We supply robots to builders of post-press lines, who fit them into their own palletizing cells. They need a six-axis jointed robot, complete with gripper, that takes bundles of A4 magazines from a pick-up station and stacks them on Euro pallets.

1. Payload is 45 kg at the flange, gripper included. Reach is 1,707 mm from the waist axis to the wrist centre.
2. Speeds from waist to flange: 120, 120, 120, 180, 180 and 250 degrees/s. Travels: at least 280, 180, 270, 480, 200 and 640 degrees, the fifth with the gripper fitted.
3. It sets bundles down from 150 mm to 1.2 m above the floor, out to 1.4 m from the waist axis.
4. Bundles are 60 to 270 mm high and weigh up to 20 kg. None may drop if air or current fails.
5. Repeatability is 0.2 mm.
6. The tool face is ISO 9409-1-100-6-M8, since some customers fit their own tools. They also need air and 24 V signals for the tool, and threads for add-ons on the main moving links.
7. The air is full of paper dust. Cables must not lie open between the robot's base and its elbow, where stacks catch them.
8. If the control fails, the robot itself must stop its first three axes at the end of travel, from full speed with full load.
9. Any motor can be changed with the robot standing in its cell.
10. It is anchored to a concrete floor within 1.6 x 1.3 m, and weighs at most 1,000 kg.
11. It connects to our existing cabinet (200 V three-phase servo supplies, 5 V and 24 V) and to 6 bar air.
12. We expect 300 a year, in the middle of the market: cost matters, but not before uptime.
13. The maker is a general machine builder with machining, sheet metal, welding, painting and assembly. Foundries, forges, gear makers, moulders, extruders, heat treaters, platers and the usual component suppliers are within reach.

**Design reasoning**

**What the shoulder has to hold**

The worst static case is the arm stretched level with the gripper hanging. From the shoulder to the wrist centre is 1,557 mm, so the payload asks 441 N x 1.557 m = 687 N m. I estimate 20 kg for the wrist, 25 for the forearm, 85 for the elbow with its motors and 75 for the lower arm. At their levers these add about 1,430 N m, for some 2,115 N m in all. With the gripper turned outward, the bundle's centre can lie 130 mm beyond the flange's axis, which adds about 30 N m. The elbow needs about 650 N m.

**Why it stands on a pedestal**

The gripper hangs 885 mm below the wrist centre. To set a bundle down at 1.2 m, the wrist must be at 2,085 mm. With the base on the floor the shoulder is at 990 mm, and the arm then reaches only 150 + √(1,557² − 1,095²) = 1,257 mm from the waist. The brief asks 1,400. A 680 mm pedestal lifts the shoulder to 1,670 mm and gives about 1,650 mm at that height, and 1,570 mm at pallet level.

The pedestal is a welded S235 column, 500 mm square and 8 mm thick, on two sleepers. Two 180 mm beams lie beside it. Eight M20 anchors hold it down.

**Where the motors go**

A parallel link could drive the elbow from the shoulder and keep a motor off the arm, but it can't fold through 270 degrees. The elbow motor therefore sits on its own axis, inside the elbow.

Motors for bend and flange could sit at the wrist. Two of 3.4 kg would add about 100 N m at the shoulder. I put all three wrist motors behind the elbow, where they counterweigh the forearm. The price is two concentric shafts through the forearm and nested mitre gears at the wrist. These couple the axes, so the controller has to correct for it.

**A shoulder and an elbow held on both sides**

The harness must cross the shoulder inside. A hollow reducer would pass it, but the 368 mm hollow unit that suits the waist is rated at 1,960 N m, short of the 2,115. I use a solid cycloidal unit of 3,130 N m on the right, and a thin bearing on a hollow trunnion on the left. The elbow repeats this layout, so the lower arm is a fork between two cheeks.

Two seats on one axis would normally need line boring. Here each trunnion has 1.2 mm of play in its seat. It finds its place in the bearing after the reducer is bolted, and is then clamped.

**Drives, axis by axis**

| Axis | Motor | Ratio | Motor speed, rpm | Rated / peak, N m |
|---|---|---|---|---|
| Waist | 5 kW | 136.8 | 2,736 | 1,300 / 3,900 |
| Shoulder | 5 kW | 145 | 2,900 | 2,450 / 5,600 |
| Elbow | 2.2 kW | 145 | 2,900 | 1,040 / 2,600 |
| Roll | 1 kW | 92.5 | 2,775 | 220 / 600 |
| Bend | 1 kW | 94.5 | 2,835 | 210 / 500 |
| Flange | 1 kW | 69 | 2,874 | 140 / 330 |

With roll and bend turning against it, the flange motor reaches 2,988 rpm, just inside 3,000. Every motor has a brake and an absolute encoder.

The bend axis holds 45 kg at 210 / 441 = 0.476 m from its axis. A hanging gripper at rest needs only about 30 N m. A loaded gripper held out level needs roughly 240 N m, so it may pass through that position but not rest there.

**Castings for the links**

At 300 a year patterns pay, and castings give closed, smooth links that shed dust. Turret and lower arm are ductile iron with 8 mm walls. The right prong alone carries the elbow's 2,600 N m, at about 30 MPa. The base is grey iron. From the elbow outward every kilogram loads the shoulder, so housing, forearm and wrist are aluminium A356. Seats that must agree are milled in one set-up, or one locates the casting for the next.

Gears are case-hardened 16MnCr5 with ground flanks. The grinding goes to a gear maker. There are no belts, whose stretch would cost repeatability.

**Taking a bundle from below**

Side clamps let loose magazines slip out of the middle, and suction lifts only the top copy. Two steel tines therefore go under the bundle, and a jaw with 280 mm of stroke presses from above. It opens to 305 mm over the tines and closes to 25.

To let go, the fork swings back 16.5 degrees. The tine pins move 620 mm x sin 16.5° = 176 mm, more than the 168 mm under the bundle, while a fixed stripper holds the bundle in place. At the start the swing cylinder can drag with 990 N x 130 / 620 = 208 N, and the stripper is sized for 220 N. The cylinder's lever grows on the way, to about 245 N at the end. That puts about 15 MPa on the stripper at its stay and 24 MPa on the stay bar, while their 6061-T6 yields above 230.

Without current the valves keep the fork in and the jaw down. Without air, check valves hold the pressure.

**Cables that wind instead of rubbing**

One harness rises through a 70 mm sleeve in the waist. It crosses shoulder and elbow in coils round their axes, which wind and unwind by bending. Air and signals come out under the forearm, and one conduit runs on to the gripper with a separate loop for each wrist axis. Air purges the base of dust; its throttle isn't in the model yet.

**Stopping without the controller**

Single-use crash dampers stand at the ends of the first three axes. I estimate 1,220 J at the waist against a damper of 1,250 J, 1,350 J at the shoulder against two of 930 J, and 365 J at the elbow against 400 J.

**Building and servicing it**

Pedestal, base and waist reducer come first, then the turret, lower arm and elbow. The forearm slides in through the elbow's nose. The gear case with the wrist motors is closed next, and the arm's harness goes in. The wrist is shimmed on a bench and goes on by eight screws, its splines entering the two shafts. Covers and gripper follow.

The elbow motor's flange measures 164 mm over its corners and leaves through the left trunnion's 168 mm bore. The largest wrist pinions are 77 mm across and pass the motors' 80 mm pilots. Before any motor but the waist's comes out, all that its axis carries must be propped or slung for its full static load, because the brake leaves with the motor.

**Check against the brief**

1. Payload and reach: met. Reach is 1,707 mm, and the rated torques cover a hanging gripper, with 2,145 of 2,450 N m at the shoulder. Holding a loaded one out level is not covered.
2. Speeds: met by gearing. Travels: met, at 320, 200, 300, 540, 228 and 720 degrees. The bare wrist bends through 250; the controller keeps the gripper off the arm and the floor.
3. Stacking space: met, with about 1,440 mm at pallet level even when the fork points inward. The pedestal's own floor area is lost.
4. Bundles: met for 50 to 300 mm. The gripper weighs about 21 kg, which leaves 24 kg. Holding without air or current is to be tested.
5. Repeatability: to be tested.
6. Tool face, air, signals and add-on threads (turret, lower arm, elbow): met, with six M8 on a 100 mm circle, a 6 mm hose, 24 V, and threads M10 or M8.
7. Cables: missed at the turret. The harness lies open between its cheeks, and the shoulder motor's two leads outside the right one. A removable cover between the cheeks and a guard over the leads must enclose them before release, clear of the arm's swing. Dust sealing is to be tested.
8. Overrun: missed if the motors still drive, and otherwise to be tested. The waist's margin is only 2% and the elbow's under 10%, while peak torque adds about 465 J at the waist, 1,210 J at the shoulder and 210 J at the elbow. All three need stronger dampers before release, and the lugs and wedges behind them must be checked for the greater force. The model still has the present dampers, and it lacks the cover and guard named in point 7.
9. Motor change: met, except at the elbow. There the harness's coil lies in the motor's way and must first be untied and drawn aside, which is to be tested. If the coil can't clear the motor, the harness must be unplugged at the elbow's motors and socket plate and drawn back through the trunnion's window; the wrist's axes then need a new zero.
10. Floor: met, 1,446 x 1,140 mm. The anchors' pull in a crash on the stops must be worked out for the buyer's concrete. Mass: to be tested, with an estimate of 850 to 950 kg.
11. Cabinet and air: met in voltage (200, 24 and 5 V) and pressure (6 bar). Whether the cabinet's amplifiers can drive these motors and read their encoders isn't shown; the buyer must be asked.
12. Cost: not costed; it has to be priced at 300 a year. Uptime: not shown. The lives of reducers, gears, bearings and cables have to be worked out for the buyer's cycle.

Weak spots that stay open:

- The conduit bends tightly near the ends of flange travel, so it is a wearing part. The elbow coil is also tight with the forearm folded back. Before release, the least radius and flexing life of both must be worked out, and the loops widened if they fall short.
- The turret's thick deck and trunnion boss may hide shrinkage, so first castings are to be sectioned there.
- Encoder batteries must be changed with the controller on. Their box is within the arm's reach, so the cabinet's stop circuit must first be opened and secured against reset. The buyer has yet to confirm that this drops the amplifiers and the brakes' supply, but leaves the encoders their 5 V.

design.py (build123d, millimetres) builds the pieces and their assembly, and ends with product, the parts list, where each made piece names the folder of its shop programs. Its other words: bodies: what moves as one, the first standing still; joins: how the copies of a body hold; joints: a tree, each at 0 in the pose drawn; stops: copies that meet at the end of a range; loops: pins that close a linkage; couples: gears, screws, belts and cables; order: each copy with the way it comes from, and how far; show: about six seconds of the product at work; stands: false if it is held, hung or bolted down; mounted: what a wall, door or bench holds; yearly: how many are made in a year; spec: the ratings, loads, sizes and flows of such a product; drives: what moves each axis; tools: tool points with their payload; harnesses: wires and cables with their ends, holds and runs, cut to length; tolerances: datums, sizes and fits that matter, by piece. Part 1 of 5:

FILE: design.py
"""Six-axis palletizing robot, 45 kg at 1707 mm, on its pedestal, with a fork gripper for bundles of print."""

import math
from collections import defaultdict
from contextlib import contextmanager
from functools import cache
from typing import NamedTuple

from build123d import *
from build123d.topology import topo_explore_connected_faces


# ---------------------------------------------------------------- axes
FOOT = 680  # the base's foot above the floor
SHOULDER_OUT, SHOULDER_UP = 150, 990  # J2 from J1 and from the foot
ARM_LENGTH = 700  # J2 to J3
ELBOW_OFFSET = 170  # J3 to the forearm's axis
FOREARM_LENGTH = 840  # J3 to the wrist centre
HAND_LENGTH = 175  # wrist centre to the flange
ADAPTER_HEIGHT = 20
HOME_YAW = 90  # J1's zero faces the pick-up station
YAW, LEAN, DIP = 205, 34, 82  # the arm's heading, the lower arm from upright, the forearm below level
FOLD, BEND = 90 - LEAN + DIP, 90 - DIP
TRAVEL = {"J1": (-160, 160), "J2": (-75, 125), "J3": (-130, 170), "J4": (-270, 270), "J5": (-125, 125), "J6": (-360, 360)}
POSE = {"J1": YAW - HOME_YAW, "J2": LEAN, "J3": FOLD, "J4": 0, "J5": BEND, "J6": 0}

# Frames of the links: x runs along the link, y to the robot's left.
BASE = Pos(0, 0, FOOT)
TURRET = BASE * Rot(0, 0, YAW)
ARM = TURRET * Pos(SHOULDER_OUT, 0, SHOULDER_UP) * Rot(0, LEAN - 90, 0)
ELBOW = ARM * Pos(ARM_LENGTH, 0, 0) * Rot(0, FOLD, 0)
WRIST = ELBOW * Pos(FOREARM_LENGTH, 0, ELBOW_OFFSET)
HAND = WRIST * Rot(0, BEND, 0)
GRIPPER = Pos((HAND * Pos(HAND_LENGTH + ADAPTER_HEIGHT, 0, 0)).position)
J2_AT, J3_AT, J4_AT = (SHOULDER_OUT, SHOULDER_UP), (ARM_LENGTH, 0), (0, ELBOW_OFFSET)
CENTRE = (0, 0)

# ---------------------------------------------------------------- fits and standards
SLIP, PRESS, SEAT, SHRINK, WARM = 0.05, 0.02, 0.01, 0.04, 0.08  # on the diameter; SEAT is a small bearing's k5, WARM keeps the largest tight in warm aluminium
PUSH = 0.03  # g6, for a journal that slides into its bearing; a ring that slides into its housing has an H7 bore of its own size
STOCK, DRAFT, BLEND, LEAD = 3, 1.5, 3, 0.5  # machining stock, draft and least fillet of castings; lead-in chamfer
EQUIPMENT_PAD = 22  # round a thread for the user's equipment
TAPER = math.tan(math.radians(DRAFT))
PITCH = {3: 0.5, 4: 0.7, 5: 0.8, 6: 1, 8: 1.25, 10: 1.5, 12: 1.75, 14: 2, 16: 2, 20: 2.5}  # ISO 261
CLEARANCE = {3: 3.4, 4: 4.5, 5: 5.5, 6: 6.6, 8: 9, 10: 11, 12: 13.5, 14: 15.5, 16: 17.5, 20: 22}  # ISO 273
COUNTERBORE = {3: 6.5, 4: 8, 5: 10, 6: 11, 8: 15, 10: 18, 12: 20, 14: 23, 16: 26}
CAP_HEAD = {3: (5.5, 2.5), 4: (7, 3), 5: (8.5, 4), 6: (10, 5), 8: (13, 6), 10: (16, 8), 12: (18, 10), 14: (21, 12), 16: (24, 14)}  # ISO 4762
BEARINGS = {  # ISO 15: bore, outside, width, grams
    "6001": (12, 28, 8, 22), "6202": (15, 35, 11, 45), "6206": (30, 62, 16, 200), "6804": (20, 32, 7, 18), "6805": (25, 37, 7, 22),
    "6806": (30, 42, 7, 26), "16004": (20, 42, 8, 50), "61820": (100, 125, 13, 310), "61821": (105, 130, 13, 320), "61828": (140, 175, 18, 850),
    "JU070": (177.8, 196.85, 12.7, 490),  # thin section, 7 x 7 3/4 x 1/2 inch
}
NEEDLE_BEARING = (12, 16, 10)  # HK 1210; its cup is 0.02 larger until it is pressed into an N6 bore
CIRCLIPS = {12: (11.5, 15, 1), 20: (19, 23.2, 1.2), 25: (23.9, 28.6, 1.2), 105: (102.6, 109.4, 2.5)}  # by shaft: groove, mean outside, thickness; DIN 471, the largest without lugs
KEYS = {"4x4x10": (4, 4, 10, 2.5), "4x4x25": (4, 4, 25, 2.5), "5x5x20": (5, 5, 20, 3), "6x6x32": (6, 6, 32, 3.5), "8x7x28": (8, 7, 28, 4)}  # DIN 6885 A: width, height, length, depth in the shaft
SHAFT_SEALS = {"Lip seal": (120, 140, 13, 70), "J5 shaft seal": (32, 42, 7, 7), "J6 shaft seal": (14, 22, 3, 1)}  # shaft, outside, width, grams
DAMPERS = {"Waist damper": (40, 45, 32, 1250), "Large damper": (36, 40, 25, 930), "Small damper": (28, 32, 20, 400)}  # the over-travel stops of J1 to J3: diameter, length, stroke, joules
DAMPER_STUD, GRUB, KEY_PLAY = 8, 5, 0.3


def circle_of(diameter, angles, centre=CENTRE):
    """Spots on a bolt circle."""
    return [(centre[0] + diameter / 2 * math.cos(math.radians(a)), centre[1] + diameter / 2 * math.sin(math.radians(a))) for a in angles]


def spaced(count, first=0):
    return [first + 360 * k / count for k in range(count)]


def corners_of(width, height, centre=CENTRE):
    return [(centre[0] + i * width / 2, centre[1] + j * height / 2) for i, j in ((1, 1), (-1, 1), (-1, -1), (1, -1))]


def both_sides(spots):
    """The spots, then their mirror images in the opposite order."""
    return [*spots, *[(-u, *rest) for u, *rest in reversed(spots) if u]]


def point(side, level, spot=CENTRE):
    """A spot on the plane at that level of an axis: (y, z) on X, (x, z) on Y, (x, y) on Z."""
    u, v = spot
    return Vector({"X": (level, u, v), "Y": (u, level, v), "Z": (u, v, level)}[side[-1]])


def sign(side):
    return -1 if side[0] == "-" else 1


def station(side, level, spot=CENTRE, turn=0):
    """A place at that spot, with its z toward the side."""
    across = (0, 1, 0) if side[-1] == "X" else (1, 0, 0)
    return Plane(point(side, level, spot), across, point(side, sign(side))).location * Rot(0, 0, turn)


class Flat(NamedTuple):
    """A milled face that looks toward the side."""
    side: str
    level: float
    low: tuple
    high: tuple
    stock: float = STOCK


class Seat(NamedTuple):
    """A round face or bore, from its floor up; core is the diameter that is open before it is cut."""
    side: str
    level: float
    d: float
    height: float
    core: float = 0
    spot: tuple = CENTRE
    lead: float = 0


class Holes(NamedTuple):
    """Holes from a face: "tap" and "tap through", "clear" for a screw, "ream" or "drill"; sink is a counterbore's depth."""
    side: str
    level: float
    spots: list
    kind: str
    size: float
    depth: float
    sink: float = 0
    swing: float = 0  # about the piece's z
    lean: float = 0  # about its y
    pitch: float = 0  # of a fine thread

    def places(self, lift=0):
        """Where the screws' heads bear."""
        return [Rot(0, self.lean, self.swing) * station(self.side, self.level, spot) * Pos(0, 0, lift - self.sink) for spot in self.spots]


def grease_inlet(side, level, spot, wall, swing=0):
    """A nipple's thread in a wall of that thickness."""
    if wall <= 16:
        return dict(grease=Holes(side, level, [spot], "tap through", 6, wall, 0, swing))
    return dict(passage=Holes(side, level, [spot], "drill", 5, wall, 0, swing), grease=Holes(side, level, [spot], "tap", 6, 9, 0, swing))


def grease_outlet(side, level, spot, wall, swing=0):
    """The thread of the plug that is taken out while grease is pumped through; the gears lie between it and the nipple"""
    if wall <= 16:
        return dict(outlet=Holes(side, level, [spot], "tap through", 10, wall, 0, swing, pitch=1))
    return dict(outlet_passage=Holes(side, level, [spot], "drill", 9, wall, 0, swing), outlet=Holes(side, level, [spot], "tap", 10, 9, 0, swing, pitch=1))


def equipment_thread(side, level, spot, size, wall):
    """A thread for the user's equipment, in a milled pad."""
    corners = [tuple(v + k * EQUIPMENT_PAD / 2 for v in spot) for k in (-1, 1)]
    return dict(pad=Flat(side, level, *corners), mount=Holes(side, level, [spot], "tap through", size, wall))


def circlip_groove(shaft, start):
    """Root diameter, start and end."""
    root, _, thick = CIRCLIPS[shaft]
    return root, start, start + thick + 0.1


def zero_mark(side, level, spot, swing=0):
    """One of two reamed holes that lie side by side across a joint at its zero, and then take a two-pin mastering gauge."""
    return Holes(side, level, [spot], "ream", 4, 6, 0, swing)


class Turned(NamedTuple):
    """A body of revolution: (diameter, z) along its outside and its bore, z rising."""
    outside: list
    inside: list = []
    chamfer: float = LEAD
    sharp: float = 0  # the diameter that keeps its edges, for teeth


def steps(start, *lengths):
    """(diameter, z) corners of a stepped profile, from each step's diameter and the z at which it ends."""
    starts = [start, *[end for _, end in lengths]]
    return [corner for (d, end), begin in zip(lengths, starts) for corner in ((d, begin), (d, end))]


class Teeth(NamedTuple):
    module: float
    count: int
    start: float
    end: float
    shift: float = 0

    @property
    def tip(self):
        return self.module * (self.count + 2 + 2 * self.shift)

    @property
    def root(self):
        return self.tip - 4.5 * self.module

    @property
    def backlash(self):
        return 0.08 * self.module


class Keyseat(NamedTuple):
    """A key's seat in the +x side of a shaft."""
    key: str
    shaft: float
    middle: float


class Gear(NamedTuple):
    """A spur gear that is shrunk on its shaft. The fit carries the torque and the key secures it, so hollow shafts take the small key that their wall allows.
    A motor's pinion is pushed on by hand, which spares the motor's bearings: its key drives it, and a grub screw on the key holds it."""
    teeth: Teeth
    bore: float
    key: str
    hub: tuple = ()  # diameter, and the z at which it ends
    puller: int = 0  # size of the two threads that it is drawn off by
    grub: float = 0  # the z of its grub screw
    nose: float = 0  # how far the hub goes on before the teeth

    @property
    def taps(self):
        if self.grub:
            return [Holes("+X", self.hub[0] / 2, [(0, self.grub)], "tap through", GRUB, (self.hub[0] - self.bore + 1) / 2)]
        return [Holes("+Z", self.teeth.end, circle_of(62, spaced(2, 90)), "tap through", self.puller, self.teeth.end - self.teeth.start)] * bool(self.puller)

    @property
    def blank(self):
        start, nose = self.teeth.start - self.nose, [(self.hub[0], self.teeth.start)] if self.nose else []
        outside = steps(start, *nose, (self.teeth.tip, self.teeth.end), *[self.hub] * bool(self.hub))
        return Turned(outside, steps(start, (self.bore, outside[-1][1])), 0.3, self.teeth.tip)


class Stop(NamedTuple):
    """A wedge with a damper on each flank; x points away from the joint's axis, and the dampers stand at x = 0."""
    damper: str
    radius: float
    angle: float  # of what strikes it, when it meets the damper
    striker: float  # half the thickness of that
    inner: float
    outer: float
    height: float
    level: float
    fixings: dict

    def half(self, x):
        slope = math.radians(self.angle)
        return (self.radius + x) * math.tan(slope) - (self.striker + DAMPERS[self.damper][1]) / math.cos(slope)

    def taps(self):
        across, along = circle_of(2 * self.half(0), [self.angle])[0]
        return [Holes(side, sign(side) * across, [(along, self.level)], "tap", DAMPER_STUD, DAMPER_STUD + 2, 0, sign(side) * self.angle) for side in ("-Y", "+Y")]

    def spots(self, name, heading):
        """Where its screws or dowels go into the piece that carries it."""
        return [tuple(Vector(self.radius + x, y).rotate(Axis.Z, heading))[:2] for x, y in self.fixings[name].spots]


class Lid(NamedTuple):
    """A cap that lies flush in a link's skin, seated at z = 0. The O-ring on its spigot seals it and holds it in its bore; it is prised out at a notch."""
    d: float
    bore: float
    level: float  # of its seat on the link
    hollow: float  # how far its inside rises over the seat
    notch: float  # degrees

    @property
    def seal(self):
        return self.bore - 3

    @property
    def groove(self):
        return self.seal + 0.1, LID_SEAL_LEVEL - 1.4, LID_SEAL_LEVEL + 1.4

    @property
    def blank(self):
        return Turned(steps(-LID_SPIGOT, (self.bore - LID_PLAY, 0), (self.d, self.hollow + 2 * CAP_WALL)), sharp=self.d)


class Motor(NamedTuple):
    """An AC servo motor: flange face at z = 0, shaft toward -z."""
    bought: str
    square: float
    flats: float
    flange: float
    stator: float
    brake: float
    length: float
    cap: float
    pilot: float
    circle: float
    bolt: int
    shaft: float
    shaft_length: float
    keyseat: Keyseat
    kg: float


class Reducer(NamedTuple):
    """A three-crank cycloidal reducer: output face at z = 0, spur stage at the far end."""
    bought: str
    ratio: int
    outside: float
    spigot: float
    carrier: float
    length: float
    case: tuple
    flange: tuple
    case_bolts: tuple  # count, thread, circle
    carrier_bolts: tuple  # spread in each of three groups, thread, circle
    posts: float
    cranks: float
    sun: float
    kg: float

    def case_spots(self, centre=CENTRE):
        count, _, circle = self.case_bolts
        return circle_of(circle, spaced(count, 180 / count), centre)

    def carrier_spots(self):
        spread, _, circle = self.carrier_bolts
        return circle_of(circle, [group + k * spread for group in spaced(3) for k in (-1, 0, 1)])


# ---------------------------------------------------------------- bought drives
MOTORS = {
    "Main": Motor("AC servo motor 200 V 5 kW, 23.9 N m and 22 A at 2000 rpm, 3000 rpm at most, with shaft seal, 24 V brake and absolute encoder",
                  176, 176, 16, 140, 185, 230, 110, 114.3, 200, 12, 28, 58, Keyseat("8x7x28", 28, -41), 26),
    "Elbow": Motor("AC servo motor 200 V 2.2 kW, 10.5 N m and 11 A at 2000 rpm, 3000 rpm at most, with shaft seal, 24 V brake and absolute encoder",
                   130, 128, 12, 92, 125, 148, 60, 110, 145, 8, 22, 50, Keyseat("6x6x32", 22, -30), 9.5),
    "Wrist": Motor("AC servo motor 200 V 1 kW, 3.2 N m and 6 A at 3000 rpm, with shaft seal, 24 V brake and absolute encoder",
                   90, 87, 9, 108, 140, 165, 54, 80, 100, 6, 14, 36, Keyseat("5x5x20", 14, -24), 3.4),
}
PILOT_HEIGHT, GROOVE_DEPTH = 3, 1.55
MOTOR_SEALS, CARRIER_SEALS = {"Main": 124, "Elbow": 112, "Wrist": 82}, {"J1": 280, "J2": 240, "J3": 142}  # bores of 2 mm O-rings; a carrier's lies outside its bolts
INPUT_GEAR_BOLTS = {"J2": Holes("-Z", -71, [CENTRE], "clear", 8, 13), "J3": Holes("-Z", -112, [CENTRE], "clear", 5, 62, 6)}
REDUCERS = {
    "J1": Reducer("hollow cycloidal reducer 368, ratio 35, 1960 N m, with main bearings and seal", 35,
                  368, 310, 290, 105, (4, 93), (45, 70), (12, 12, 340), (25, 16, 258), 200, 176, 104, 55),
    "J2": Reducer("cycloidal reducer 325, ratio 145, 3130 N m, with main bearings and seal", 145,
                  325, 284, 250, 125, (7, 116), (91, 116), (16, 10, 304), (16, 14, 180), 180, 140, 44, 44),
    "J3": Reducer("cycloidal reducer 244, ratio 145, 1080 N m, with main bearings and seal", 145,
                  244, 208, 190, 92, (9, 88), (72, 88), (12, 8, 226), (25, 10, 128), 128, 90, 33, 17),
}
J1_UNIT, J2_UNIT, J3_UNIT = REDUCERS.values()
RING_PINS, RING_PIN, THROW, CRANK, CRANK_GEAR_WIDTH = 40, 6, 1.2, 18, 10
DISC_PLAY, GREASE_WAY, OUTPUT_BORE = 1.5, 10, 44  # grease passes the input plate beside each crank, flows round the discs, and leaves by the output plate's bore
WRIST_RATIOS = {"J4": 37, "J5": 37, "J6": 27}
WRIST_UNITS = {"J4": ("hollow cycloidal reducer 148, 265 N m", 1900, 1750, 400), "J5": ("hollow cycloidal reducer 124, 230 N m", 1350, 1550, 200),
               "J6": ("cycloidal reducer 124, 160 N m", 1350, 1550, 200)}  # grams of case, carrier and input sleeve
SMALL_FLANGE, SMALL_SPIGOT, SMALL_CARRIER, SMALL_LENGTH = 124, 100, 80, 49
J6_CASE_BOLTS = Holes("+Z", 46, circle_of(112, spaced(8, 22.5)), "clear", 5, 11)
J5_CASE_BOLTS = J6_CASE_BOLTS._replace(spots=circle_of(112, spaced(16, 11.25)))  # 940 N m by friction
SMALL_CASE = Turned(steps(5, (SMALL_SPIGOT - SLIP, 35), (SMALL_FLANGE, 46)), steps(5, (SMALL_CARRIER + SLIP, 20), (90, 30), (SMALL_CARRIER + SLIP, 46)))
SMALL_OUTPUT = Turned(steps(0, (SMALL_CARRIER - SLIP, 20.1), (89.8, 29.9), (SMALL_CARRIER - SLIP, SMALL_LENGTH)), steps(0, (25.1, 20), (32, 30), (25.1, SMALL_LENGTH)))
J5_CARRIER_BOLTS = Holes("+Z", SMALL_LENGTH, circle_of(66, spaced(16, 11.25)), "clear", 6, SMALL_LENGTH, 7)  # 790 N m by friction
J6_CARRIER_TAPS = Holes("+Z", SMALL_LENGTH, circle_of(48, spaced(8)), "tap", 6, 13)
J6_WAY_CIRCLE, J6_WAY_ANGLE = 70, 240
J6_WAY = Holes("+Z", SMALL_LENGTH, circle_of(J6_WAY_CIRCLE, [J6_WAY_ANGLE]), "drill", 5, SMALL_LENGTH)
J4_FLANGE, J4_SPIGOT, J4_CARRIER, J4_REGISTER, J4_SLEEVE, J4_HOLLOW = 148, 120, 96, (85, 4), 52, 42
J4_CASE = Turned(steps(5, (J4_SPIGOT - SLIP, 35), (J4_FLANGE, 46)), steps(5, (J4_CARRIER + SLIP, 20), (106, 30), (J4_CARRIER + SLIP, 46)))
J4_OUTPUT = Turned(steps(0, (J4_CARRIER - SLIP, 20.1), (105.8, 29.9), (J4_CARRIER - SLIP, SMALL_LENGTH)), steps(0, J4_REGISTER, (J4_SLEEVE + 0.1, 20), (58, 30), (J4_SLEEVE + 0.1, SMALL_LENGTH)))
J4_INPUT, J4_INPUT_KEY = Turned(steps(5, (J4_SLEEVE, 20.1), (57.8, 29.9), (J4_SLEEVE, 64)), steps(5, (J4_HOLLOW, 64))), Keyseat("4x4x10", J4_SLEEVE, 58)
J4_CASE_BOLTS = J6_CASE_BOLTS._replace(spots=circle_of(135, spaced(8, 22.5)), size=6)
J4_CARRIER_BOLTS = J5_CARRIER_BOLTS._replace(spots=circle_of(72.5, spaced(12)))
WRIST_CASE_BOLTS = {"J4": J4_CASE_BOLTS, "J5": J5_CASE_BOLTS, "J6": J6_CASE_BOLTS}
TRIM_WALL, TRIM_LIP = 2, 6

# ---------------------------------------------------------------- pedestal
ANCHOR_PLATE, ANCHOR_THICK, ANCHOR_SPAN = (280, 200), 16, 860
ANCHOR_HOLE, ANCHOR_SPOTS = 22, [(95, -60), (95, 60)]  # outside the floor beams, open to a hammer drill from above
SLEEPER, SLEEPER_LENGTH, SLEEPER_SPAN, TUBE_WALL, TUBE_CORNER = 100, 960, 400, 5, 10
BEAM, BEAM_LENGTH, BEAM_SPAN, BEAM_CAP_THICK = 180, 1440, 780, 3
COLUMN, COLUMN_THICK, COLUMN_BEND = 500, 8, 12
TOP_PLATE, TOP_RAW, TOP_THICK, TOP_OPENING = 544, 40, 38, 300  # the plate, and what is left of it under the base's four pads
COLUMN_FOOT = ANCHOR_THICK + SLEEPER
COLUMN_HEIGHT = FOOT - TOP_THICK - COLUMN_FOOT
CABLE_PORT, CABLE_PORT_AT = (134, 68), (95, 99)
FOOT_SPOTS = corners_of(480, 480)
TOP_PLATE_CUTS = dict(  # cut in one set-up after welding; the threads are blind, and end above the column's seam
    **{f"pad {k + 1}": Seat("+Z", TOP_THICK, 84, TOP_RAW - TOP_THICK, spot=spot) for k, spot in enumerate(FOOT_SPOTS)},
    feet=Holes("+Z", TOP_THICK, FOOT_SPOTS, "tap", 20, 25),
)
TOP_PLATE_CLAMPS = Holes("+Z", TOP_RAW, corners_of(260, 260), "drill", 9, TOP_RAW)  # hold it on the mill
EARTH_TAP, EARTH_LUG, EARTH_WASHER = Holes("-Z", 0, [(175, -60)], "tap", 6, 14), 1, 0.7

# ---------------------------------------------------------------- base and J1
BASE_FOOT, BASE_CORNER, BASE_PAD, BASE_SOLE, BASE_FLANGE = 566, 40, 76, 6, 28
BASE_BOX, BASE_BOX_HEIGHT, BASE_NECK, BASE_HEIGHT, BASE_WALL = (562, 400), 200, 558, 300, 11
BASE_MOUTH, BASE_RIM, BASE_FRONT, BASE_WINDOW = 456, 26, -274, (336, 138)
PANEL, PANEL_THICK, PANEL_UP, PANEL_WASHER = (380, 166), 4, 113, 0.6
PANEL_SPOTS = [(x, z) for x in (-180, -60, 60, 180) for z in (37, 189)]
RING_SPOTS = circle_of(518, spaced(20, 13))
RING_DOWELS = circle_of(490, spaced(4, 40))
PLUG_ANGLE, STOP_ANGLE, LUG = 238, 94, (54, 36, 56)  # J1's stop and the lug that strikes it with 1220 J at full load, reach and speed
J1_STOP = Stop("Waist damper", 274, 18, LUG[1] / 2, -24, 56, 50, 28, dict(bolts=Holes("+Z", 50, [(36, -20), (36, 20)], "clear", 16, 50), dowels=Holes("+Z", 50, [(-9, 0), (23, 0)], "ream", 12, 50)))
BASE_CUTS = dict(
    clamp=Holes("+Z", BASE_FLANGE, corners_of(548, 416), "drill", 9, BASE_FLANGE - BASE_SOLE),  # hold it on the mill
    **{f"pad {k + 1}": Seat("-Z", 0, BASE_PAD + 4, STOCK, spot=spot) for k, spot in enumerate(FOOT_SPOTS)},
    top=Seat("+Z", BASE_HEIGHT, BASE_NECK, STOCK, BASE_MOUTH),
    **{f"spot face {k + 1}": Seat("+Z", BASE_FLANGE - 2, 44, 2, spot=spot) for k, spot in enumerate(FOOT_SPOTS)},
    feet=Holes("+Z", BASE_FLANGE - 2, FOOT_SPOTS, "clear", 20, BASE_FLANGE),
    ring=Holes("+Z", BASE_HEIGHT, RING_SPOTS, "tap", 10, 19),
    dowels=Holes("+Z", BASE_HEIGHT, RING_DOWELS[::2], "ream", 8, 10),
    panel=Holes("-Y", BASE_FRONT, PANEL_SPOTS, "tap", 5, 10),
    plug=Holes("+X", 273, [(0, 250)], "tap through", 16, 14, 0, PLUG_ANGLE, pitch=1.5),
)
RING, RING_THICK, RING_EAR = 556, 30, (335, 96)  # the ear carries J1's stop: reach and width
DRAIN_ANGLE = 6.5 * 360 / RING_PINS  # J1's grease drains between two ring pins, at the foot of the discs
RING_CUTS = dict(
    dowels=Holes("+Z", RING_THICK, RING_DOWELS, "ream", 8, RING_THICK),
    spigot=Seat("+Z", 0, J1_UNIT.spigot, RING_THICK, J1_UNIT.spigot - 2 * STOCK, lead=1),
    base=Holes("+Z", RING_THICK, RING_SPOTS, "clear", 10, RING_THICK, 11),
    reducer=Holes("+Z", RING_THICK, J1_UNIT.case_spots(), "tap", 12, 19),
    stop=Holes("+Z", RING_THICK, J1_STOP.spots("bolts", STOP_ANGLE), "tap through", 16, RING_THICK),
    stop_dowels=Holes("+Z", RING_THICK, J1_STOP.spots("dowels", STOP_ANGLE), "ream", 12, 15),
    j1_zero=zero_mark("-X", -RING / 2, (0, RING_THICK - 10), STOP_ANGLE),
    bracket=Holes("-Z", 0, [(-32, -203), (-32, -187)], "tap", 4, 10),
    **grease_outlet("+X", RING / 2, (0, RING_THICK / 2), (RING - J1_UNIT.spigot) / 2 + 1, DRAIN_ANGLE),
)
J1_LEVEL = BASE_HEIGHT + RING_THICK - J1_UNIT.flange[0]
J1_DRAIN = Holes("+X", J1_UNIT.spigot / 2, [(0, J1_UNIT.flange[0] - RING_THICK / 2)], "drill", 8, 11, 0, DRAIN_ANGLE)
DRAIN_SEAL, DRAIN_SEAL_LEVELS = J1_UNIT.spigot - 4, [J1_DRAIN.spots[0][1] + k * 9 for k in (-1, 1)]
BATTERY_AT, BATTERY_LID, BATTERY_BODY = (-102, 96), (116, 100, 13), (90, 78, 70)
BATTERY_TAPS = Holes("-Z", 0, corners_of(104, 60), "tap", 4, 9)
SOCKETS_AT = [(23 + 52 * k, 132) for k in range(3)]
SOCKET_FLANGE, SOCKET_CUTOUT, SOCKET_SCREWS, HOOD = (43, 93), (35, 65), (32, 83), (43, 73)  # heavy-duty housings, size 10B
AIR_AT = [(40, 62), (90, 62)]
PANEL_TAPS = Holes("+Z", PANEL_THICK, [spot for centre in SOCKETS_AT for spot in corners_of(*SOCKET_SCREWS, centre)], "tap through", 4, PANEL_THICK)
PANEL_EARTH = Holes("-Z", 0, [(140, 62)], "tap through", 5, PANEL_THICK)  # kept free of paint
BOARD, BOARD_THICK, BOARD_SPOTS, BOARD_POST, BOARD_PILLAR = (76, 56), 1.6, corners_of(66, 46), 6, 10

SKIRT, DECK, DECK_UNDERSIDE, CARRIER_TOP = 338, 474, 458, J1_LEVEL + J1_UNIT.length
J1_BOSS = (232, 306, 382)  # inside, outside and sole of the ring under the turret's deck that stands on the reducer's carrier
J1_BOSS_RELIEF, J1_BOSS_FLANGE, J1_BEARING_BOSS, J1_PAD_UNDERSIDE = 62, 404, 144, 440
J1_PINION_TEETH, CENTRE_TEETH = Teeth(2.5, 22, -62, -38), Teeth(2.5, 86, 413, 435)
J1_MOTOR_AT = (-CENTRE_TEETH.module * (CENTRE_TEETH.count + J1_PINION_TEETH.count) / 2, 0)
J1_CARRIER_SPOTS = circle_of(J1_UNIT.carrier_bolts[2], (-145, -132, -44, -22, 0, 22, 44, 132, 145))
SLEEVE_BOLTS = Holes("+Z", DECK - 0.2, circle_of(94, spaced(3)), "clear", 4, 4.8)
LUG_ANGLE, LUG_REACH, LUG_BACKING = STOP_ANGLE - 180 - HOME_YAW, 290, 214
MOTOR_BOSS = 226  # carries the J1 motor


def motor_spots(kind, centre=CENTRE):
    return circle_of(MOTORS[kind].circle, spaced(4, 45), centre)


DECK_CUTS = dict(
    boss=Seat("-Z", CARRIER_TOP - 5, 318, STOCK, 232),
    carrier=Seat("-Z", CARRIER_TOP, J1_UNIT.carrier, 5, 232, lead=LEAD),
    relief=Seat("-Z", 457, 116, STOCK, 72),
    bearing=Seat("-Z", 455.5, BEARINGS["61820"][1], 15.5, 117, lead=1),  # H7: the outer ring slides in, and floats
    motor_face=Seat("+Z", DECK, MOTOR_BOSS + 2, STOCK, 72, J1_MOTOR_AT),
    collar=Seat("+Z", DECK - 5, 106, 5, 72, lead=LEAD),
    sleeve=Seat("+Z", 456, 80, 13, 72, lead=LEAD),
    pilot=Seat("+Z", DECK - 4, MOTORS["Main"].pilot, 4, 72, J1_MOTOR_AT, LEAD),
    pinion_floor=Seat("+Z", 396, 40, 2 * STOCK, 0, J1_MOTOR_AT),  # 4 clear of the screw in the motor's shaft
    motor=Holes("+Z", DECK, motor_spots("Main", J1_MOTOR_AT), "tap", 12, 22),
    sleeve_screws=Holes("+Z", DECK - 5, SLEEVE_BOLTS.spots, "tap", 4, 7),
    carrier_bolts=Holes("+Z", DECK, J1_CARRIER_SPOTS, "clear", 16, DECK - CARRIER_TOP, 26),
    drains=Holes("+Z", DECK, [(x, k * y) for x, y in ((195, 55), (135, 110)) for k in (-1, 1)], "drill", 9, DECK - DECK_UNDERSIDE),  # they also hold it on the mill
    bracket=Holes("+Z", DECK, [(32, -73), (32, -57)], "tap", 4, 10),
    **grease_inlet("+Z", DECK, (0, -100), DECK - DECK_UNDERSIDE),
    j1_zero=zero_mark("+X", LUG_REACH, (0, SKIRT + 10), LUG_ANGLE),
)
CABLE_SLEEVE = Turned(steps(J1_LEVEL - 6, (80 - 2 * SLIP, DECK - 5), (105, SLEEVE_BOLTS.level)), [(76, J1_LEVEL - 6), (70, J1_LEVEL), (70, DECK - 6), (76, SLEEVE_BOLTS.level)])
SLEEVE_SEAL, SLEEVE_GROOVE = 76, (80 - 2 * GROOVE_DEPTH, J1_LEVEL + 3.6, J1_LEVEL + 6.4)
CENTRE_GEAR = Turned(steps(401, (150, CENTRE_TEETH.start), (CENTRE_TEETH.tip, CENTRE_TEETH.end), (107, 442), (100 + PRESS, 455)), steps(401, (140, 404), (84, 455)), LEAD, CENTRE_TEETH.tip)
CENTRE_GEAR_BOLTS = Holes("+Z", CENTRE_TEETH.end, circle_of(124, spaced(6)), "clear", 6, 31, 10)
J1_PINION = Turned(steps(J1_PINION_TEETH.start, (J1_PINION_TEETH.tip, J1_PINION_TEETH.end), (46, -12)), steps(J1_PINION_TEETH.start, (28, -12)), LEAD, J1_PINION_TEETH.tip)

# ---------------------------------------------------------------- turret and J2
# One casting: a round skirt swells to a full front, and rises as two cheeks into the heads on J2
TOWER_ROWS = [  # z, back, front, right, left, x of the widest place, fullness of the front (2 is an ellipse)
    (SKIRT, -230, 230, -230, 230, 0, 2), (390, -230, 231, -230, 230, 1, 2.1), (520, -224, 247, -230, 230, 30, 3.5), (650, -195, 249, -228, 228, 85, 3.2),
    (830, -158, 251, -208, 227, 135, 2.8), (890, -135, 252, -205, 226, 143, 2.6), (1040, 25, 252, -196, 212, SHOULDER_OUT, 2.6)]
CHEEK_GAP, CHEEK_WALL, SILL, SILL_BACK, RIB, RIB_FOOT = 128, 8, 560, 228, 12, 390
HEAD, HEAD_FACE, HEAD_FLOOR = 332, 213, 143  # the right head holds the J2 reducer
DOME, DOME_TOP, DOME_CROWN, DOME_EDGE, DOME_BLEND = 280, 252, 18, 62, 55  # the left head
CABLE_WINDOW, CABLE_WINDOW_AT, MOTOR_PORT, MOTOR_PORT_AT, MOTOR_PORT_FACE, PORT_PAD = 110, (30, 720), 54, (30, 708), -226, 76
# A trunnion has no pilot: it goes in after its reducer is bolted, finds its place in its bearing, and is then clamped
FLOAT, TRUNNION_CIRCLE = 1.2, 160
LIDS = {"Shoulder cap": Lid(217, 210, 234, 11, 180), "Elbow cap": Lid(203, 168, 175, 8, 180)}  # over the trunnions and the harness's coils
SHOULDER_LID, ELBOW_LID = LIDS.values()
LID_GAP, LID_SPIGOT, LID_PLAY, LID_SEAL_LEVEL, LID_NOTCH = 0.8, 9, 0.1, -4.5, (16, 2)
J2_LUG, J2_LUG_END, J2_DAMPER_SPAN, OVERRUN = 40, 76, 188, 3  # cast lugs carry J2's dampers, which the arm meets so many degrees past its range
STRIKE_AT, STRIKE_SLOPE = (136, 97), 10.7  # on the root of the arm
J2_PAD, J2_PAD_FOOT = 48, 100  # the cheek's wall is doubled behind each lug, and tapers off round it


def j2_stop(end, side):
    """The middle of the lugs at one end of J2's range, and the threads for their dampers."""
    heading = 90 - end + side * OVERRUN
    away = heading + side * (90 - STRIKE_SLOPE)
    normal, across = (Vector(1, 0).rotate(Axis.Z, angle) for angle in (away, away + 90))
    seat = Vector(J2_AT) + Vector(STRIKE_AT[0], side * STRIKE_AT[1]).rotate(Axis.Z, heading) + normal * DAMPERS["Large damper"][1]
    spots = both_sides([(J2_DAMPER_SPAN / 2, seat.dot(across))])
    return tuple(seat + normal * J2_LUG / 2)[:2], Holes("-X", seat.dot(normal), spots, "tap", DAMPER_STUD, DAMPER_STUD + 2, lean=-away)


J2_STOPS, J2_DAMPER_TAPS = zip(*map(j2_stop, TRAVEL["J2"], (1, -1)))
TURRET_CUTS = dict(
    right_face=Seat("-Y", -HEAD_FACE, HEAD + 2, STOCK, 278, J2_AT),
    spigot=Seat("-Y", 36 - HEAD_FACE, J2_UNIT.spigot, 36, 278, J2_AT, 1),
    reducer=Holes("-Y", -HEAD_FACE, J2_UNIT.case_spots(J2_AT), "tap", 10, 24),
    cap_seat=Seat("+Y", SHOULDER_LID.level, SHOULDER_LID.d + 2 * LID_GAP, 9, SHOULDER_LID.bore - 2 * STOCK, J2_AT),
    cap_bore=Seat("+Y", SHOULDER_LID.level - 13, SHOULDER_LID.bore, 13, SHOULDER_LID.bore - 2 * STOCK, J2_AT, 1),
    flange=Seat("+Y", HEAD_FLOOR, 178, STOCK, 134, J2_AT),
    bore=Seat("+Y", CHEEK_GAP - 1, 140 + FLOAT, 16, 134, J2_AT, 1),
    trunnion=Holes("+Y", HEAD_FLOOR, circle_of(TRUNNION_CIRCLE, spaced(6, 30), J2_AT), "tap through", 8, HEAD_FLOOR - CHEEK_GAP),
    head_bracket=Holes("+Y", HEAD_FLOOR + STOCK, [(SHOULDER_OUT + x, SHOULDER_UP + 98) for x in (2, 18)], "tap", 4, 10),
    **equipment_thread("+X", 245, (108, 500), 10, 245 - SILL_BACK),
    rear_dampers=J2_DAMPER_TAPS[0],
    front_dampers=J2_DAMPER_TAPS[1],
    j2_zero=zero_mark("+X", SHOULDER_OUT + HEAD / 2, (-CHEEK_GAP - 10, SHOULDER_UP)),
)
TRUNNION = Turned(steps(-36, (140 - PUSH, 0), (176, 6)), [(130, -36), (124, -30), (124, 0), (132, 6)], 1)
TRUNNION_JACKS = Holes("+Z", 6, circle_of(TRUNNION_CIRCLE, spaced(2)), "tap through", 6, 6)  # two screws in these push it out
TRUNNION_BOLTS = Holes("+Z", 6, circle_of(TRUNNION_CIRCLE, spaced(6, 30)), "clear", 8, 6)
# J3's trunnion is a sleeve wide enough to pass the J3 motor; the harness enters by a window in its side
ELBOW_JOURNAL, ELBOW_SLEEVE, ELBOW_FLANGE, ELBOW_CIRCLE = BEARINGS["JU070"][0], ELBOW_LID.bore, 9, 189
ELBOW_TRUNNION = Turned(steps(-60, (ELBOW_JOURNAL - PUSH, 0), (ELBOW_LID.d, ELBOW_FLANGE)), [(ELBOW_SLEEVE + 4, -60), *steps(-54, (ELBOW_SLEEVE, ELBOW_FLANGE))], 1)
SLEEVE_SEAT, SLEEVE_WINDOW, SLEEVE_WINDOW_LEVEL, SLEEVE_WINDOW_ANGLE, SLEEVE_TIE_LEVEL = ELBOW_LID.level - ELBOW_FLANGE, (84, 31), -17, 135, -25
ELBOW_TRUNNION_CUTS = dict(
    arm=Holes("+Z", ELBOW_FLANGE, circle_of(ELBOW_CIRCLE, spaced(8)[1:]), "clear", 5, ELBOW_FLANGE, 5.4),
    jacks=Holes("+Z", ELBOW_FLANGE, circle_of(ELBOW_CIRCLE, spaced(4, 67.5)), "tap through", 5, ELBOW_FLANGE),  # screws in these push it out
    cap=Holes("+Z", ELBOW_FLANGE, circle_of(ELBOW_CIRCLE, [0]), "ream", 4, ELBOW_FLANGE),  # its dowel turns the cap to match the prong
    tie=Holes("+X", ELBOW_JOURNAL / 2, [(0, SLEEVE_TIE_LEVEL + k * 5) for k in (-1, 1)], "drill", 6, 6, 0, SLEEVE_WINDOW_ANGLE - 90),
)
ELBOW_LID_PIN = Holes("-Z", 0, circle_of(ELBOW_CIRCLE, [-SLEEVE_WINDOW_ANGLE]), "drill", 4.5, 5)
MOTOR_FLANGE, MOTOR_FLANGE_THICK, MOTOR_FLANGE_LIP, MOTOR_FLANGE_RIM, MOTOR_PAD = 340, 44, 5, 26, 236  # a cast bell; the lip centres it on the reducer's case
MOTOR_FLANGE_CUTS = dict(
    lip=Seat("-Z", -MOTOR_FLANGE_LIP, MOTOR_FLANGE + 12, STOCK, J2_UNIT.outside - 2 * STOCK),
    register=Seat("-Z", 0, J2_UNIT.outside, MOTOR_FLANGE_LIP, 250, lead=LEAD),
    pilot=Seat("-Z", MOTOR_FLANGE_THICK + 0.5, MOTORS["Main"].pilot, 18, MOTORS["Main"].pilot - 2 * STOCK),  # bored through in the register's set-up
    pad=Seat("+Z", MOTOR_FLANGE_THICK, MOTOR_PAD + 4, STOCK, MOTORS["Main"].pilot - 2 * STOCK),
    pilot_edge=Seat("+Z", MOTOR_FLANGE_THICK - 1, MOTORS["Main"].pilot, 1, MOTORS["Main"].pilot - 1, lead=LEAD),
    reducer=Holes("+Z", MOTOR_FLANGE_RIM, J2_UNIT.case_spots(), "clear", 10, MOTOR_FLANGE_RIM, 2),
    motor=Holes("+Z", MOTOR_FLANGE_THICK, motor_spots("Main"), "tap", 12, 22),
    **grease_inlet("+Z", MOTOR_FLANGE_THICK, (0, -104), MOTOR_FLANGE_THICK - 12),
)


class Cap(NamedTuple):
    """A cast dish: rim at z = 0."""
    d: float
    crown: float
    edge: float
    height: float
    room: float
    bolts: Holes
    ports: dict = {}


CAP_WALL = 5
CAPS = {
    "Reducer cap": Cap(246, 150, 10, 20, 196, Holes("+Z", 17, J3_UNIT.case_spots(), "clear", 8, 17, 10),  # of iron: its screws clamp the J3 reducer
                       grease_inlet("+Z", 20, (0, 60), CAP_WALL)),
}

# ---------------------------------------------------------------- lower arm and J3
HUB, HUB_FACE, HUB_FLOOR, HUB_DISH, ARM_WALL = 268, 125, -87, 150, 8
PRONG_GAP, PRONG_FACE, LEFT_FACE, RIGHT_HEAD, LEFT_HEAD, PRONG_HALF = 124, 188, 190, 248, 224, 77
ROOT_ROWS = [(20, -121, 121, 126), (120, -121, 121, 100), (205, -121, 121, 84), (236, -100, 100, 58)]  # x, y from, y to, half height
PRONG_ROWS = {  # x, y from, y to, half height, radius of the outer edges; the left prong's last section sweeps round J3 as its head
    "left": [(150, 30, 114, 78, 24), (190, 44, 123, 78, 24), (250, 102, 168, 79, 28), (310, 120, 186, 80, 32), (390, PRONG_GAP, LEFT_FACE, 82, 34),
             (540, PRONG_GAP, LEFT_FACE, 88, 36), (620, PRONG_GAP, LEFT_FACE, 102, 36), (685, PRONG_GAP, LEFT_FACE, LEFT_HEAD / 2, 36), (ARM_LENGTH, PRONG_GAP, LEFT_FACE, LEFT_HEAD / 2, 36)],
    "right": [(150, 30, 114, 78, 24), (190, 44, 123, 78, 24), (250, 102, 166, 78, 26), (310, 120, 182, 78, 28), (390, 125, 186, PRONG_HALF, 28),
              (540, 125, 186, PRONG_HALF, 28), (ARM_LENGTH, 125, 186, 100, 28)]}
PRONG_EDGE, ROOT_EDGE = 12, 16
ARM_CUTS = dict(
    left_clamp=Holes("+Y", 122, [(140, 56), (140, -56)], "drill", 8, 14),  # hold it on the mill
    right_clamp=Holes("-Y", -122, [(140, 56), (140, -56)], "drill", 8, 14),
    right_hub=Seat("-Y", -HUB_FACE, HUB + 2, STOCK, HUB_DISH),
    carrier=Seat("-Y", 3 - HUB_FACE, J2_UNIT.carrier, 3, HUB_DISH - 10, lead=LEAD),
    channel=Seat("-Y", 6 - HUB_FACE, 46, 3, spot=(-77, 0)),  # leads J2's spent grease from the carrier's bore to the outlet
    drain=Holes("-Y", 6 - HUB_FACE, [(-94, 0)], "drill", 8, 13),
    **grease_outlet("-X", -HUB / 2, (19 - HUB_FACE, 0), 44),
    shoulder=Holes("-Y", 3 - HUB_FACE, J2_UNIT.carrier_spots(), "tap", 14, 23),
    right_face=Seat("-Y", -PRONG_FACE, RIGHT_HEAD + 2, STOCK, 202, J3_AT),
    spigot=Seat("-Y", 31 - PRONG_FACE, J3_UNIT.spigot, 31, 202, J3_AT, 1),
    reducer=Holes("-Y", -PRONG_FACE, J3_UNIT.case_spots(J3_AT), "tap", 8, 19),
    left_hub=Seat("+Y", HUB_FACE, HUB + 2, STOCK, 166),
    bearing=Seat("+Y", HUB_FACE - 18, 175 - SHRINK, 18, 166, lead=1),
    bracket=Holes("+Y", HUB_FLOOR, both_sides([(8, 58)]), "tap", 4, 10),
    ledge=Seat("+Y", SLEEVE_SEAT, 198, STOCK, 173, J3_AT),
    cap_seat=Seat("+Y", SLEEVE_SEAT, ELBOW_LID.d + 2 * LID_GAP, LEFT_FACE + 1 - SLEEVE_SEAT, 199, J3_AT),
    bore=Seat("+Y", PRONG_GAP - 1, ELBOW_JOURNAL + FLOAT, SLEEVE_SEAT + 1 - PRONG_GAP, 173, J3_AT),
    trunnion=Holes("+Y", SLEEVE_SEAT, circle_of(ELBOW_CIRCLE, spaced(8, SLEEVE_WINDOW_ANGLE)[1:], J3_AT), "tap", 5, 10),
    **equipment_thread("-Z", -86, (440, 146), 8, 12),
    j2_zero=zero_mark("-Z", -HUB / 2, (0, 12 - HUB_FACE)),
    j3_zero=zero_mark("-Z", -RIGHT_HEAD / 2, (ARM_LENGTH, -PRONG_GAP - 10)),
)

# ---------------------------------------------------------------- elbow and J4
ELBOW_FACE, ELBOW_BOSS, ELBOW_WALL, J3_MOTOR_LEVEL = 120, 216, 7, -94
GEAR_FACE, GEAR_FLOOR, GEAR_WALL, NOSE_FACE, NOSE_SEAT, NOSE_SEAL, NOSE_END = -148, -94, -76, 335, 412, 432, 450
ELBOW_ROWS = [  # x, half width, bottom, top, upper facet, lower facet
    (GEAR_FACE - STOCK, 114, -100, 278, 48, 32), (-75, 116, -104, 290, 50, 32), (190, 110, -86, 284, 52, 34),
    (208, 102, -80, 256, 54, 34), (328, 72, 26, 200, 30, 36)]
ELBOW_NECK = (208, 190)
COVER_ROWS = [(-394, 90, -74, 160, 34, 27), (-384, 101, -85, 174, 38, 30), (-270, 109, -95, 230, 45, 31), (-170, 113, -99, 277, 48, 32), (GEAR_FACE + STOCK, 114, -100, 278, 48, 32)]
COVER_WALL, COVER_LIP, FACET_ROUND = 4, 5, 16
COVER_INSETS = [(COVER_WALL, 1.5), (1.5, COVER_WALL), (0, 4.5), (0, COVER_LIP), (0, COVER_LIP)]  # of each row's inside: along x, and all round
# One greased case behind the elbow holds the first stage of J4, J5 and J6. Their motors sit on its cover, which leads their heat into the housing
J4_WHEEL_TEETH, IDLER_TEETH, J4_PINION_TEETH = Teeth(1, 75, 54, 64), Teeth(1, 143, -123, -113), Teeth(1, 30, -52, -40)
SHAFT_PINION_COUNT, SHAFT_WHEEL_COUNT, MOTOR_SPREAD = 75, 95, 47  # module 1
IDLER_AT = (0, ELBOW_OFFSET - (J4_WHEEL_TEETH.count + IDLER_TEETH.count) / 2)
MOTOR_DROP = math.sqrt(((SHAFT_PINION_COUNT + SHAFT_WHEEL_COUNT) / 2) ** 2 - MOTOR_SPREAD**2)
WRIST_MOTORS_AT = {"J4": (0, IDLER_AT[1] - (IDLER_TEETH.count + J4_PINION_TEETH.count) / 2),
                   "J5": (-MOTOR_SPREAD, ELBOW_OFFSET - MOTOR_DROP), "J6": (MOTOR_SPREAD, ELBOW_OFFSET - MOTOR_DROP)}
J4_LEVEL = GEAR_FLOOR + J4_CASE_BOLTS.level - J4_CASE_BOLTS.depth  # the reducer's output face
DUCT, DUCT_AT = 50, (74, -38)
OUTLET, OUTLET_AT, OUTLET_FACE = 76, (0, -24), 290
J3_STOP = Stop("Small damper", 272, 27, PRONG_HALF, -13, 47, 65, 50, dict(bolts=Holes("+Z", 65, [(32, -17), (32, 17)], "clear", 12, 65)))
J3_STOP_ANGLE, J3_STOP_PAD, J3_STOP_FACE = 20, 88, -102
J3_STOP_AT = circle_of(2 * (J3_STOP.radius + 22), [J3_STOP_ANGLE])[0]
GEAR_COVER_SPOTS = both_sides([(68, 249), (100, 128), (97, 28), (45, -80)])
GEAR_COVER_DOWELS = [(98, 205), (-84, 10)]
# Four screws hold the J3 motor to its disc. It comes out through the trunnion, while reducer and bearing stay in place
DISC, DISC_THICK, DISC_LEDGE, MOTOR_OPENING, MOTOR_WAY = 206, ELBOW_FACE + J3_MOTOR_LEVEL, 20, 136, 170
DISC_SPOTS = circle_of(170, [side + k * 18 for side in spaced(4) for k in (-1, 1)])
DISC_WEB, DISC_OUTLET_ANGLE, DISC_OUTLET_LEVEL = DISC_THICK - 4, 60, -12
MOTOR_DISC = Turned(steps(-DISC_THICK, (DISC - 3 * SLIP, 0)), steps(-DISC_THICK, (J3_UNIT.carrier, -DISC_WEB), (50, -4), (MOTORS["Elbow"].pilot, 0)))
MOTOR_DISC_CUTS = dict(
    reducer=Holes("-Z", -DISC_WEB, J3_UNIT.carrier_spots(), "tap through", 10, DISC_WEB),
    motor=Holes("+Z", 0, motor_spots("Elbow"), "tap", 8, 15),
    housing=Holes("-Z", -DISC_WEB, DISC_SPOTS, "clear", 10, DISC_WEB, 11),
    **grease_outlet("+X", DISC / 2, (0, DISC_OUTLET_LEVEL), 79, DISC_OUTLET_ANGLE),
)
# The tool socket and its air fitting sit in a plate, which is plugged to the harness outside the elbow and then screwed on
SOCKET_PLATE, SOCKET_PLATE_THICK, SOCKET_PLATE_AT, SOCKET_PLATE_BORE = 62, 6, (0, -30), 44

SOCKET_PLATE_CUTS = dict(
    socket=Holes("+Z", SOCKET_PLATE_THICK, [(0, -11)], "tap through", 16, SOCKET_PLATE_THICK, pitch=1.5),
    air=Holes("+Z", SOCKET_PLATE_THICK, [(0, 12)], "tap through", 14, SOCKET_PLATE_THICK, pitch=1),
    housing=Holes("+Z", SOCKET_PLATE_THICK, circle_of(53, spaced(2)), "clear", 4, SOCKET_PLATE_THICK),
)
ELBOW_CUTS = dict(
    right_face=Seat("-Y", -ELBOW_FACE, ELBOW_BOSS + 2, STOCK, DISC - 2 * STOCK),
    disc=Seat("-Y", J3_MOTOR_LEVEL, DISC, DISC_THICK, MOTOR_OPENING - 4, lead=LEAD),
    disc_screws=Holes("-Y", J3_MOTOR_LEVEL, [(x, z) for x, z in DISC_SPOTS if x > GEAR_WALL], "tap through", 10, DISC_LEDGE),
    rear_disc_screws=Holes("-Y", J3_MOTOR_LEVEL, [(x, z) for x, z in DISC_SPOTS if x < GEAR_WALL], "tap", 10, DISC_LEDGE + 2),
    clamp=Holes("-Y", J3_MOTOR_LEVEL, [(-10, 75), (10, 75), (76, -10), (76, 10)], "drill", 6.5, DISC_LEDGE),  # hold it on the mill
    stop_face=Seat("-Y", J3_STOP_FACE, J3_STOP_PAD + 10, STOCK, spot=J3_STOP_AT),
    stop=Holes("-Y", J3_STOP_FACE, J3_STOP.spots("bolts", J3_STOP_ANGLE), "tap through", 12, 30),
    left_face=Seat("+Y", ELBOW_FACE, ELBOW_BOSS + 2, STOCK, MOTOR_WAY),
    bearing=Seat("+Y", ELBOW_FACE - BEARINGS["JU070"][2], BEARINGS["JU070"][1] - WARM, BEARINGS["JU070"][2], MOTOR_WAY, lead=1),
    relief=Seat("+Y", ELBOW_FACE - 16, 190, 16 - BEARINGS["JU070"][2], MOTOR_WAY),
    bracket=Holes("+Y", J3_MOTOR_LEVEL + DISC_LEDGE, both_sides([(8, -81)]), "tap", 4, 10),
    plug_hole=Holes("+X", ELBOW_BOSS / 2 + 1, [(J3_MOTOR_LEVEL + DISC_OUTLET_LEVEL, 0)], "drill", 13, 7, lean=DISC_OUTLET_ANGLE),
    rear=Flat("-X", GEAR_FACE, (-116, -104), (116, 282)),
    reducer_face=Seat("-X", GEAR_FLOOR, J4_FLANGE + 4, STOCK, J4_SPIGOT - 2 * STOCK, J4_AT),
    reducer_bore=Seat("-X", GEAR_WALL + 1, J4_SPIGOT, GEAR_WALL + 1 - GEAR_FLOOR, J4_SPIGOT - 2 * STOCK, J4_AT, LEAD),
    reducer=Holes("-X", GEAR_FLOOR, [(y, z + ELBOW_OFFSET) for y, z in J4_CASE_BOLTS.spots], "tap through", 6, GEAR_WALL - GEAR_FLOOR),
    idler_face=Seat("-X", GEAR_FLOOR, 52, STOCK, 0, IDLER_AT),
    idler=Holes("-X", GEAR_FLOOR, [IDLER_AT], "ream", 18, GEAR_WALL - GEAR_FLOOR + 1),
    cover=Holes("-X", GEAR_FACE, GEAR_COVER_SPOTS, "tap", 6, 16),
    dowels=Holes("-X", GEAR_FACE, GEAR_COVER_DOWELS, "ream", 6, 12),
    front=Seat("+X", NOSE_FACE, 196, STOCK, 140, J4_AT),
    spigot=Seat("+X", NOSE_FACE - 10, 146, 10, 140, J4_AT, 1),
    nose=Holes("+X", NOSE_FACE, circle_of(172, spaced(8, 22.5), J4_AT), "tap", 8, 18),
    outlet_face=Seat("+X", OUTLET_FACE, 66, 15, spot=SOCKET_PLATE_AT),
    outlet_bore=Seat("+X", OUTLET_FACE - 11, SOCKET_PLATE_BORE, 11, 0, SOCKET_PLATE_AT, LEAD),
    socket_plate=Holes("+X", OUTLET_FACE, [(y, z + SOCKET_PLATE_AT[1]) for y, z in SOCKET_PLATE_CUTS["housing"].spots], "tap", 4, 9),
    mounts=Holes("+Z", 285.1, [(172, 40), (172, -40)], "tap through", 8, 14),
    j3_zero=zero_mark("-Z", -ELBOW_BOSS / 2 - 1.5, (0, J3_MOTOR_LEVEL + DISC_LEDGE / 2)),
)
NOSE = Turned([*steps(NOSE_FACE - 8, (146 - SLIP, NOSE_FACE), (190, 353)), (156, 353), (156, 440), (146, NOSE_END)], steps(NOSE_FACE - 8, (122, NOSE_SEAT - 1), (130, NOSE_SEAL), (140, NOSE_END)), 1)  # the bearing's outer ring floats
NOSE_BOLTS = Holes("+Z", 353, circle_of(172, spaced(8, 22.5)), "clear", 8, 18, 9)
NOSE_ZERO = zero_mark("+X", 78, (0, 430), 35)
SIDE_PINION_COUNT, SIDE_WHEEL_COUNT = 60, 121  # module 1, in the wrist's side case
CROSS_AT, WRIST_JOINT, WRIST_FLANGE, WRIST_CIRCLE = (-(SIDE_PINION_COUNT + SIDE_WHEEL_COUNT) / 2, 0), -146, 118, 106
TUBE_START, TUBE_END, TUBE_BORE, TUBE_FLANGE = J4_LEVEL - J4_REGISTER[1], FOREARM_LENGTH + WRIST_JOINT, 55, 12
APEX, SHAFT_MOUTH = FOREARM_LENGTH + CROSS_AT[0], 110  # of the wrist's first mitre gears; from there back to the J5 shaft and its front bearing
SHAFT_SHOULDER = SHAFT_MOUTH + BEARINGS["6206"][2]
# A hardened sleeve is shrunk on the tube. The front bearing sits tight on it, between a shoulder and a circlip, and the seal runs on its ground land
JOURNAL, JOURNAL_START, JOURNAL_END = 95, 404, 448
JOURNAL_SLEEVE = Turned(steps(JOURNAL_START, (105 + PRESS, NOSE_SEAT + 13), (112, NOSE_SEAT + 16), (SHAFT_SEALS["Lip seal"][0], JOURNAL_END)), steps(JOURNAL_START, (JOURNAL, JOURNAL_END)))
JOURNAL_GROOVE = circlip_groove(105, NOSE_SEAT - 2.6)
# The forearm is a cored casting; register, journal and flange are turned. Two windows inside the elbow carry the middle of its core
TUBE_BODY, TUBE_WAIST, TUBE_ROOT, TUBE_CORE, TUBE_WINDOW, TUBE_WINDOW_AT, FLANGE_START = 91, 82, 88, 67, 32, (0, 290), TUBE_END - TUBE_FLANGE
TUBE_SKIN = [(JOURNAL + 2 * STOCK, 452), (92, 463), (TUBE_WAIST, 600), (TUBE_WAIST, FLANGE_START - 12), (TUBE_ROOT, FLANGE_START - STOCK)]
TUBE_ROOM = [(TUBE_BORE, TUBE_START + 30), (TUBE_CORE, TUBE_START + 60), (TUBE_CORE, 470), (TUBE_BORE, 600)]
FOREARM_TUBE = Turned([*steps(TUBE_START, (J4_REGISTER[0] - PUSH, J4_LEVEL + 4), (TUBE_BODY, JOURNAL_START - 10)), *steps(JOURNAL_START - 6, (JOURNAL + SHRINK, JOURNAL_END)),
                       (TUBE_SKIN[0][0], JOURNAL_END), *TUBE_SKIN, (TUBE_ROOT, FLANGE_START), *steps(FLANGE_START, (WRIST_FLANGE, TUBE_END))],
                      [(TUBE_BORE, TUBE_START), *TUBE_ROOM, (TUBE_BORE, APEX - SHAFT_SHOULDER), *steps(APEX - SHAFT_SHOULDER, (62, TUBE_END - 4), (68.2, TUBE_END))])
WRIST_SPOTS, WRIST_DOWELS = circle_of(WRIST_CIRCLE, spaced(8, 22.5)), circle_of(WRIST_CIRCLE, spaced(2, 45))  # a long bit passes outside the whole tube
TUBE_CUTS = dict(
    reducer=Holes("-Z", TUBE_START, J4_CARRIER_BOLTS.spots, "tap", 6, 19),
    wrist=Holes("+Z", TUBE_END, WRIST_SPOTS, "clear", 6, TUBE_FLANGE),
    dowels=Holes("+Z", TUBE_END, WRIST_DOWELS, "ream", 6, TUBE_FLANGE),
    j4_zero=zero_mark("+X", 46, (0, 466), NOSE_ZERO.swing),
)
IDLER_SEATS = (IDLER_TEETH.start, -108)  # where its two bearings begin
IDLER = Turned(steps(IDLER_TEETH.start, (IDLER_TEETH.tip, IDLER_TEETH.end), (45, -97)), steps(IDLER_TEETH.start, (35 - PRESS, -112), (31, IDLER_SEATS[1]), (35 - PRESS, -97)), 0.3, IDLER_TEETH.tip)
IDLER_STUD = Turned(steps(IDLER_TEETH.start - 0.2, (15 - SEAT, -97), (21, GEAR_FLOOR), (18 + SHRINK, GEAR_WALL - 1)), [], 0.3)
IDLER_STUD_TAP = Holes("-Z", IDLER_STUD.outside[0][1], [CENTRE], "tap", 6, 13)
GEAR_COVER_THICK, POST_SPOTS = 16, both_sides([(57, 37)])
GEAR_COVER_BACK = GEAR_FACE - GEAR_COVER_THICK
TAIL_SEAT = GEAR_FACE - 2  # the J6 shaft's bearing is clamped against this shoulder of the cover by a cap
BEARING_CAP, BEARING_CAP_BOLTS = Turned(steps(-6, (28 - SLIP, 0), (47, 4)), steps(-6, (22, 0))), Holes("+Z", 4, circle_of(38, spaced(3)), "clear", 4, 4)
GEAR_COVER_CUTS = dict(
    shaft_bearing=Seat("-X", TAIL_SEAT, 28, TAIL_SEAT - GEAR_COVER_BACK, 0, J4_AT, LEAD),
    shaft_passage=Seat("-X", GEAR_FACE, 23, GEAR_FACE - TAIL_SEAT, 0, J4_AT),
    **{f"{axis} pilot": Seat("-X", GEAR_FACE, MOTORS["Wrist"].pilot, GEAR_COVER_THICK, 0, spot, LEAD) for axis, spot in WRIST_MOTORS_AT.items()},
    dowels=Holes("-X", GEAR_COVER_BACK, GEAR_COVER_DOWELS, "ream", 6, GEAR_COVER_THICK),
    cap=Holes("-X", GEAR_COVER_BACK, [(y, z + ELBOW_OFFSET) for y, z in BEARING_CAP_BOLTS.spots], "tap", 4, 10),
    housing=Holes("-X", GEAR_COVER_BACK, GEAR_COVER_SPOTS, "clear", 6, GEAR_COVER_THICK),
    bracket=Holes("-X", GEAR_COVER_BACK, [(66, 4), (82, 4)], "tap", 4, 10),
    motors=Holes("-X", GEAR_COVER_BACK, [spot for centre in WRIST_MOTORS_AT.values() for spot in motor_spots("Wrist", centre)] + POST_SPOTS, "tap through", 6, GEAR_COVER_THICK),
    **grease_inlet("-X", GEAR_COVER_BACK, (0, 240), GEAR_COVER_THICK),
    **grease_outlet("-X", GEAR_COVER_BACK, (-25, 37), GEAR_COVER_THICK),
)
POST_LENGTH, POST_PAD, POST_SINK = 220, 24, 2  # pads inside the rear cover back the spot faces of its screws
POST_SHIM = GEAR_COVER_BACK - COVER_ROWS[0][0] - COVER_WALL - POST_SINK - POST_LENGTH  # peeled until the cover bears on its rim and on the pillars
REAR_COVER_CUTS = dict(rim=Flat("+X", GEAR_FACE, (-116, -104), (116, 282)), posts=Holes("-X", COVER_ROWS[0][0], POST_SPOTS, "clear", 6, COVER_WALL + POST_SINK, POST_SINK))

# ---------------------------------------------------------------- wrist
# Mitre gears lie along z from the apex of their cones. J6's pair nests inside J5's
MITRE_MODULE, MITRE_ADDENDUM, MITRE_DEDENDUM, MITRE_BACKLASH = 2, 1.6, 2, 0.1  # involute stub teeth
LARGE_MITRE_TEETH, SMALL_MITRE_TEETH = (28, 8), (17, 6)  # count, face width
MITRE_SEATS, SMALL_MITRE_SEAT = (35, 89), 23  # where the bearings begin
MESH_SHIM, MITRE_COLLARS = 0.5, {25: 28.5, 20: 23.5}  # a shim behind each gear's collar sets the mesh
LARGE_MITRE_END, SMALL_MITRE_END, LAST_MITRE_END = 110, 132, 140
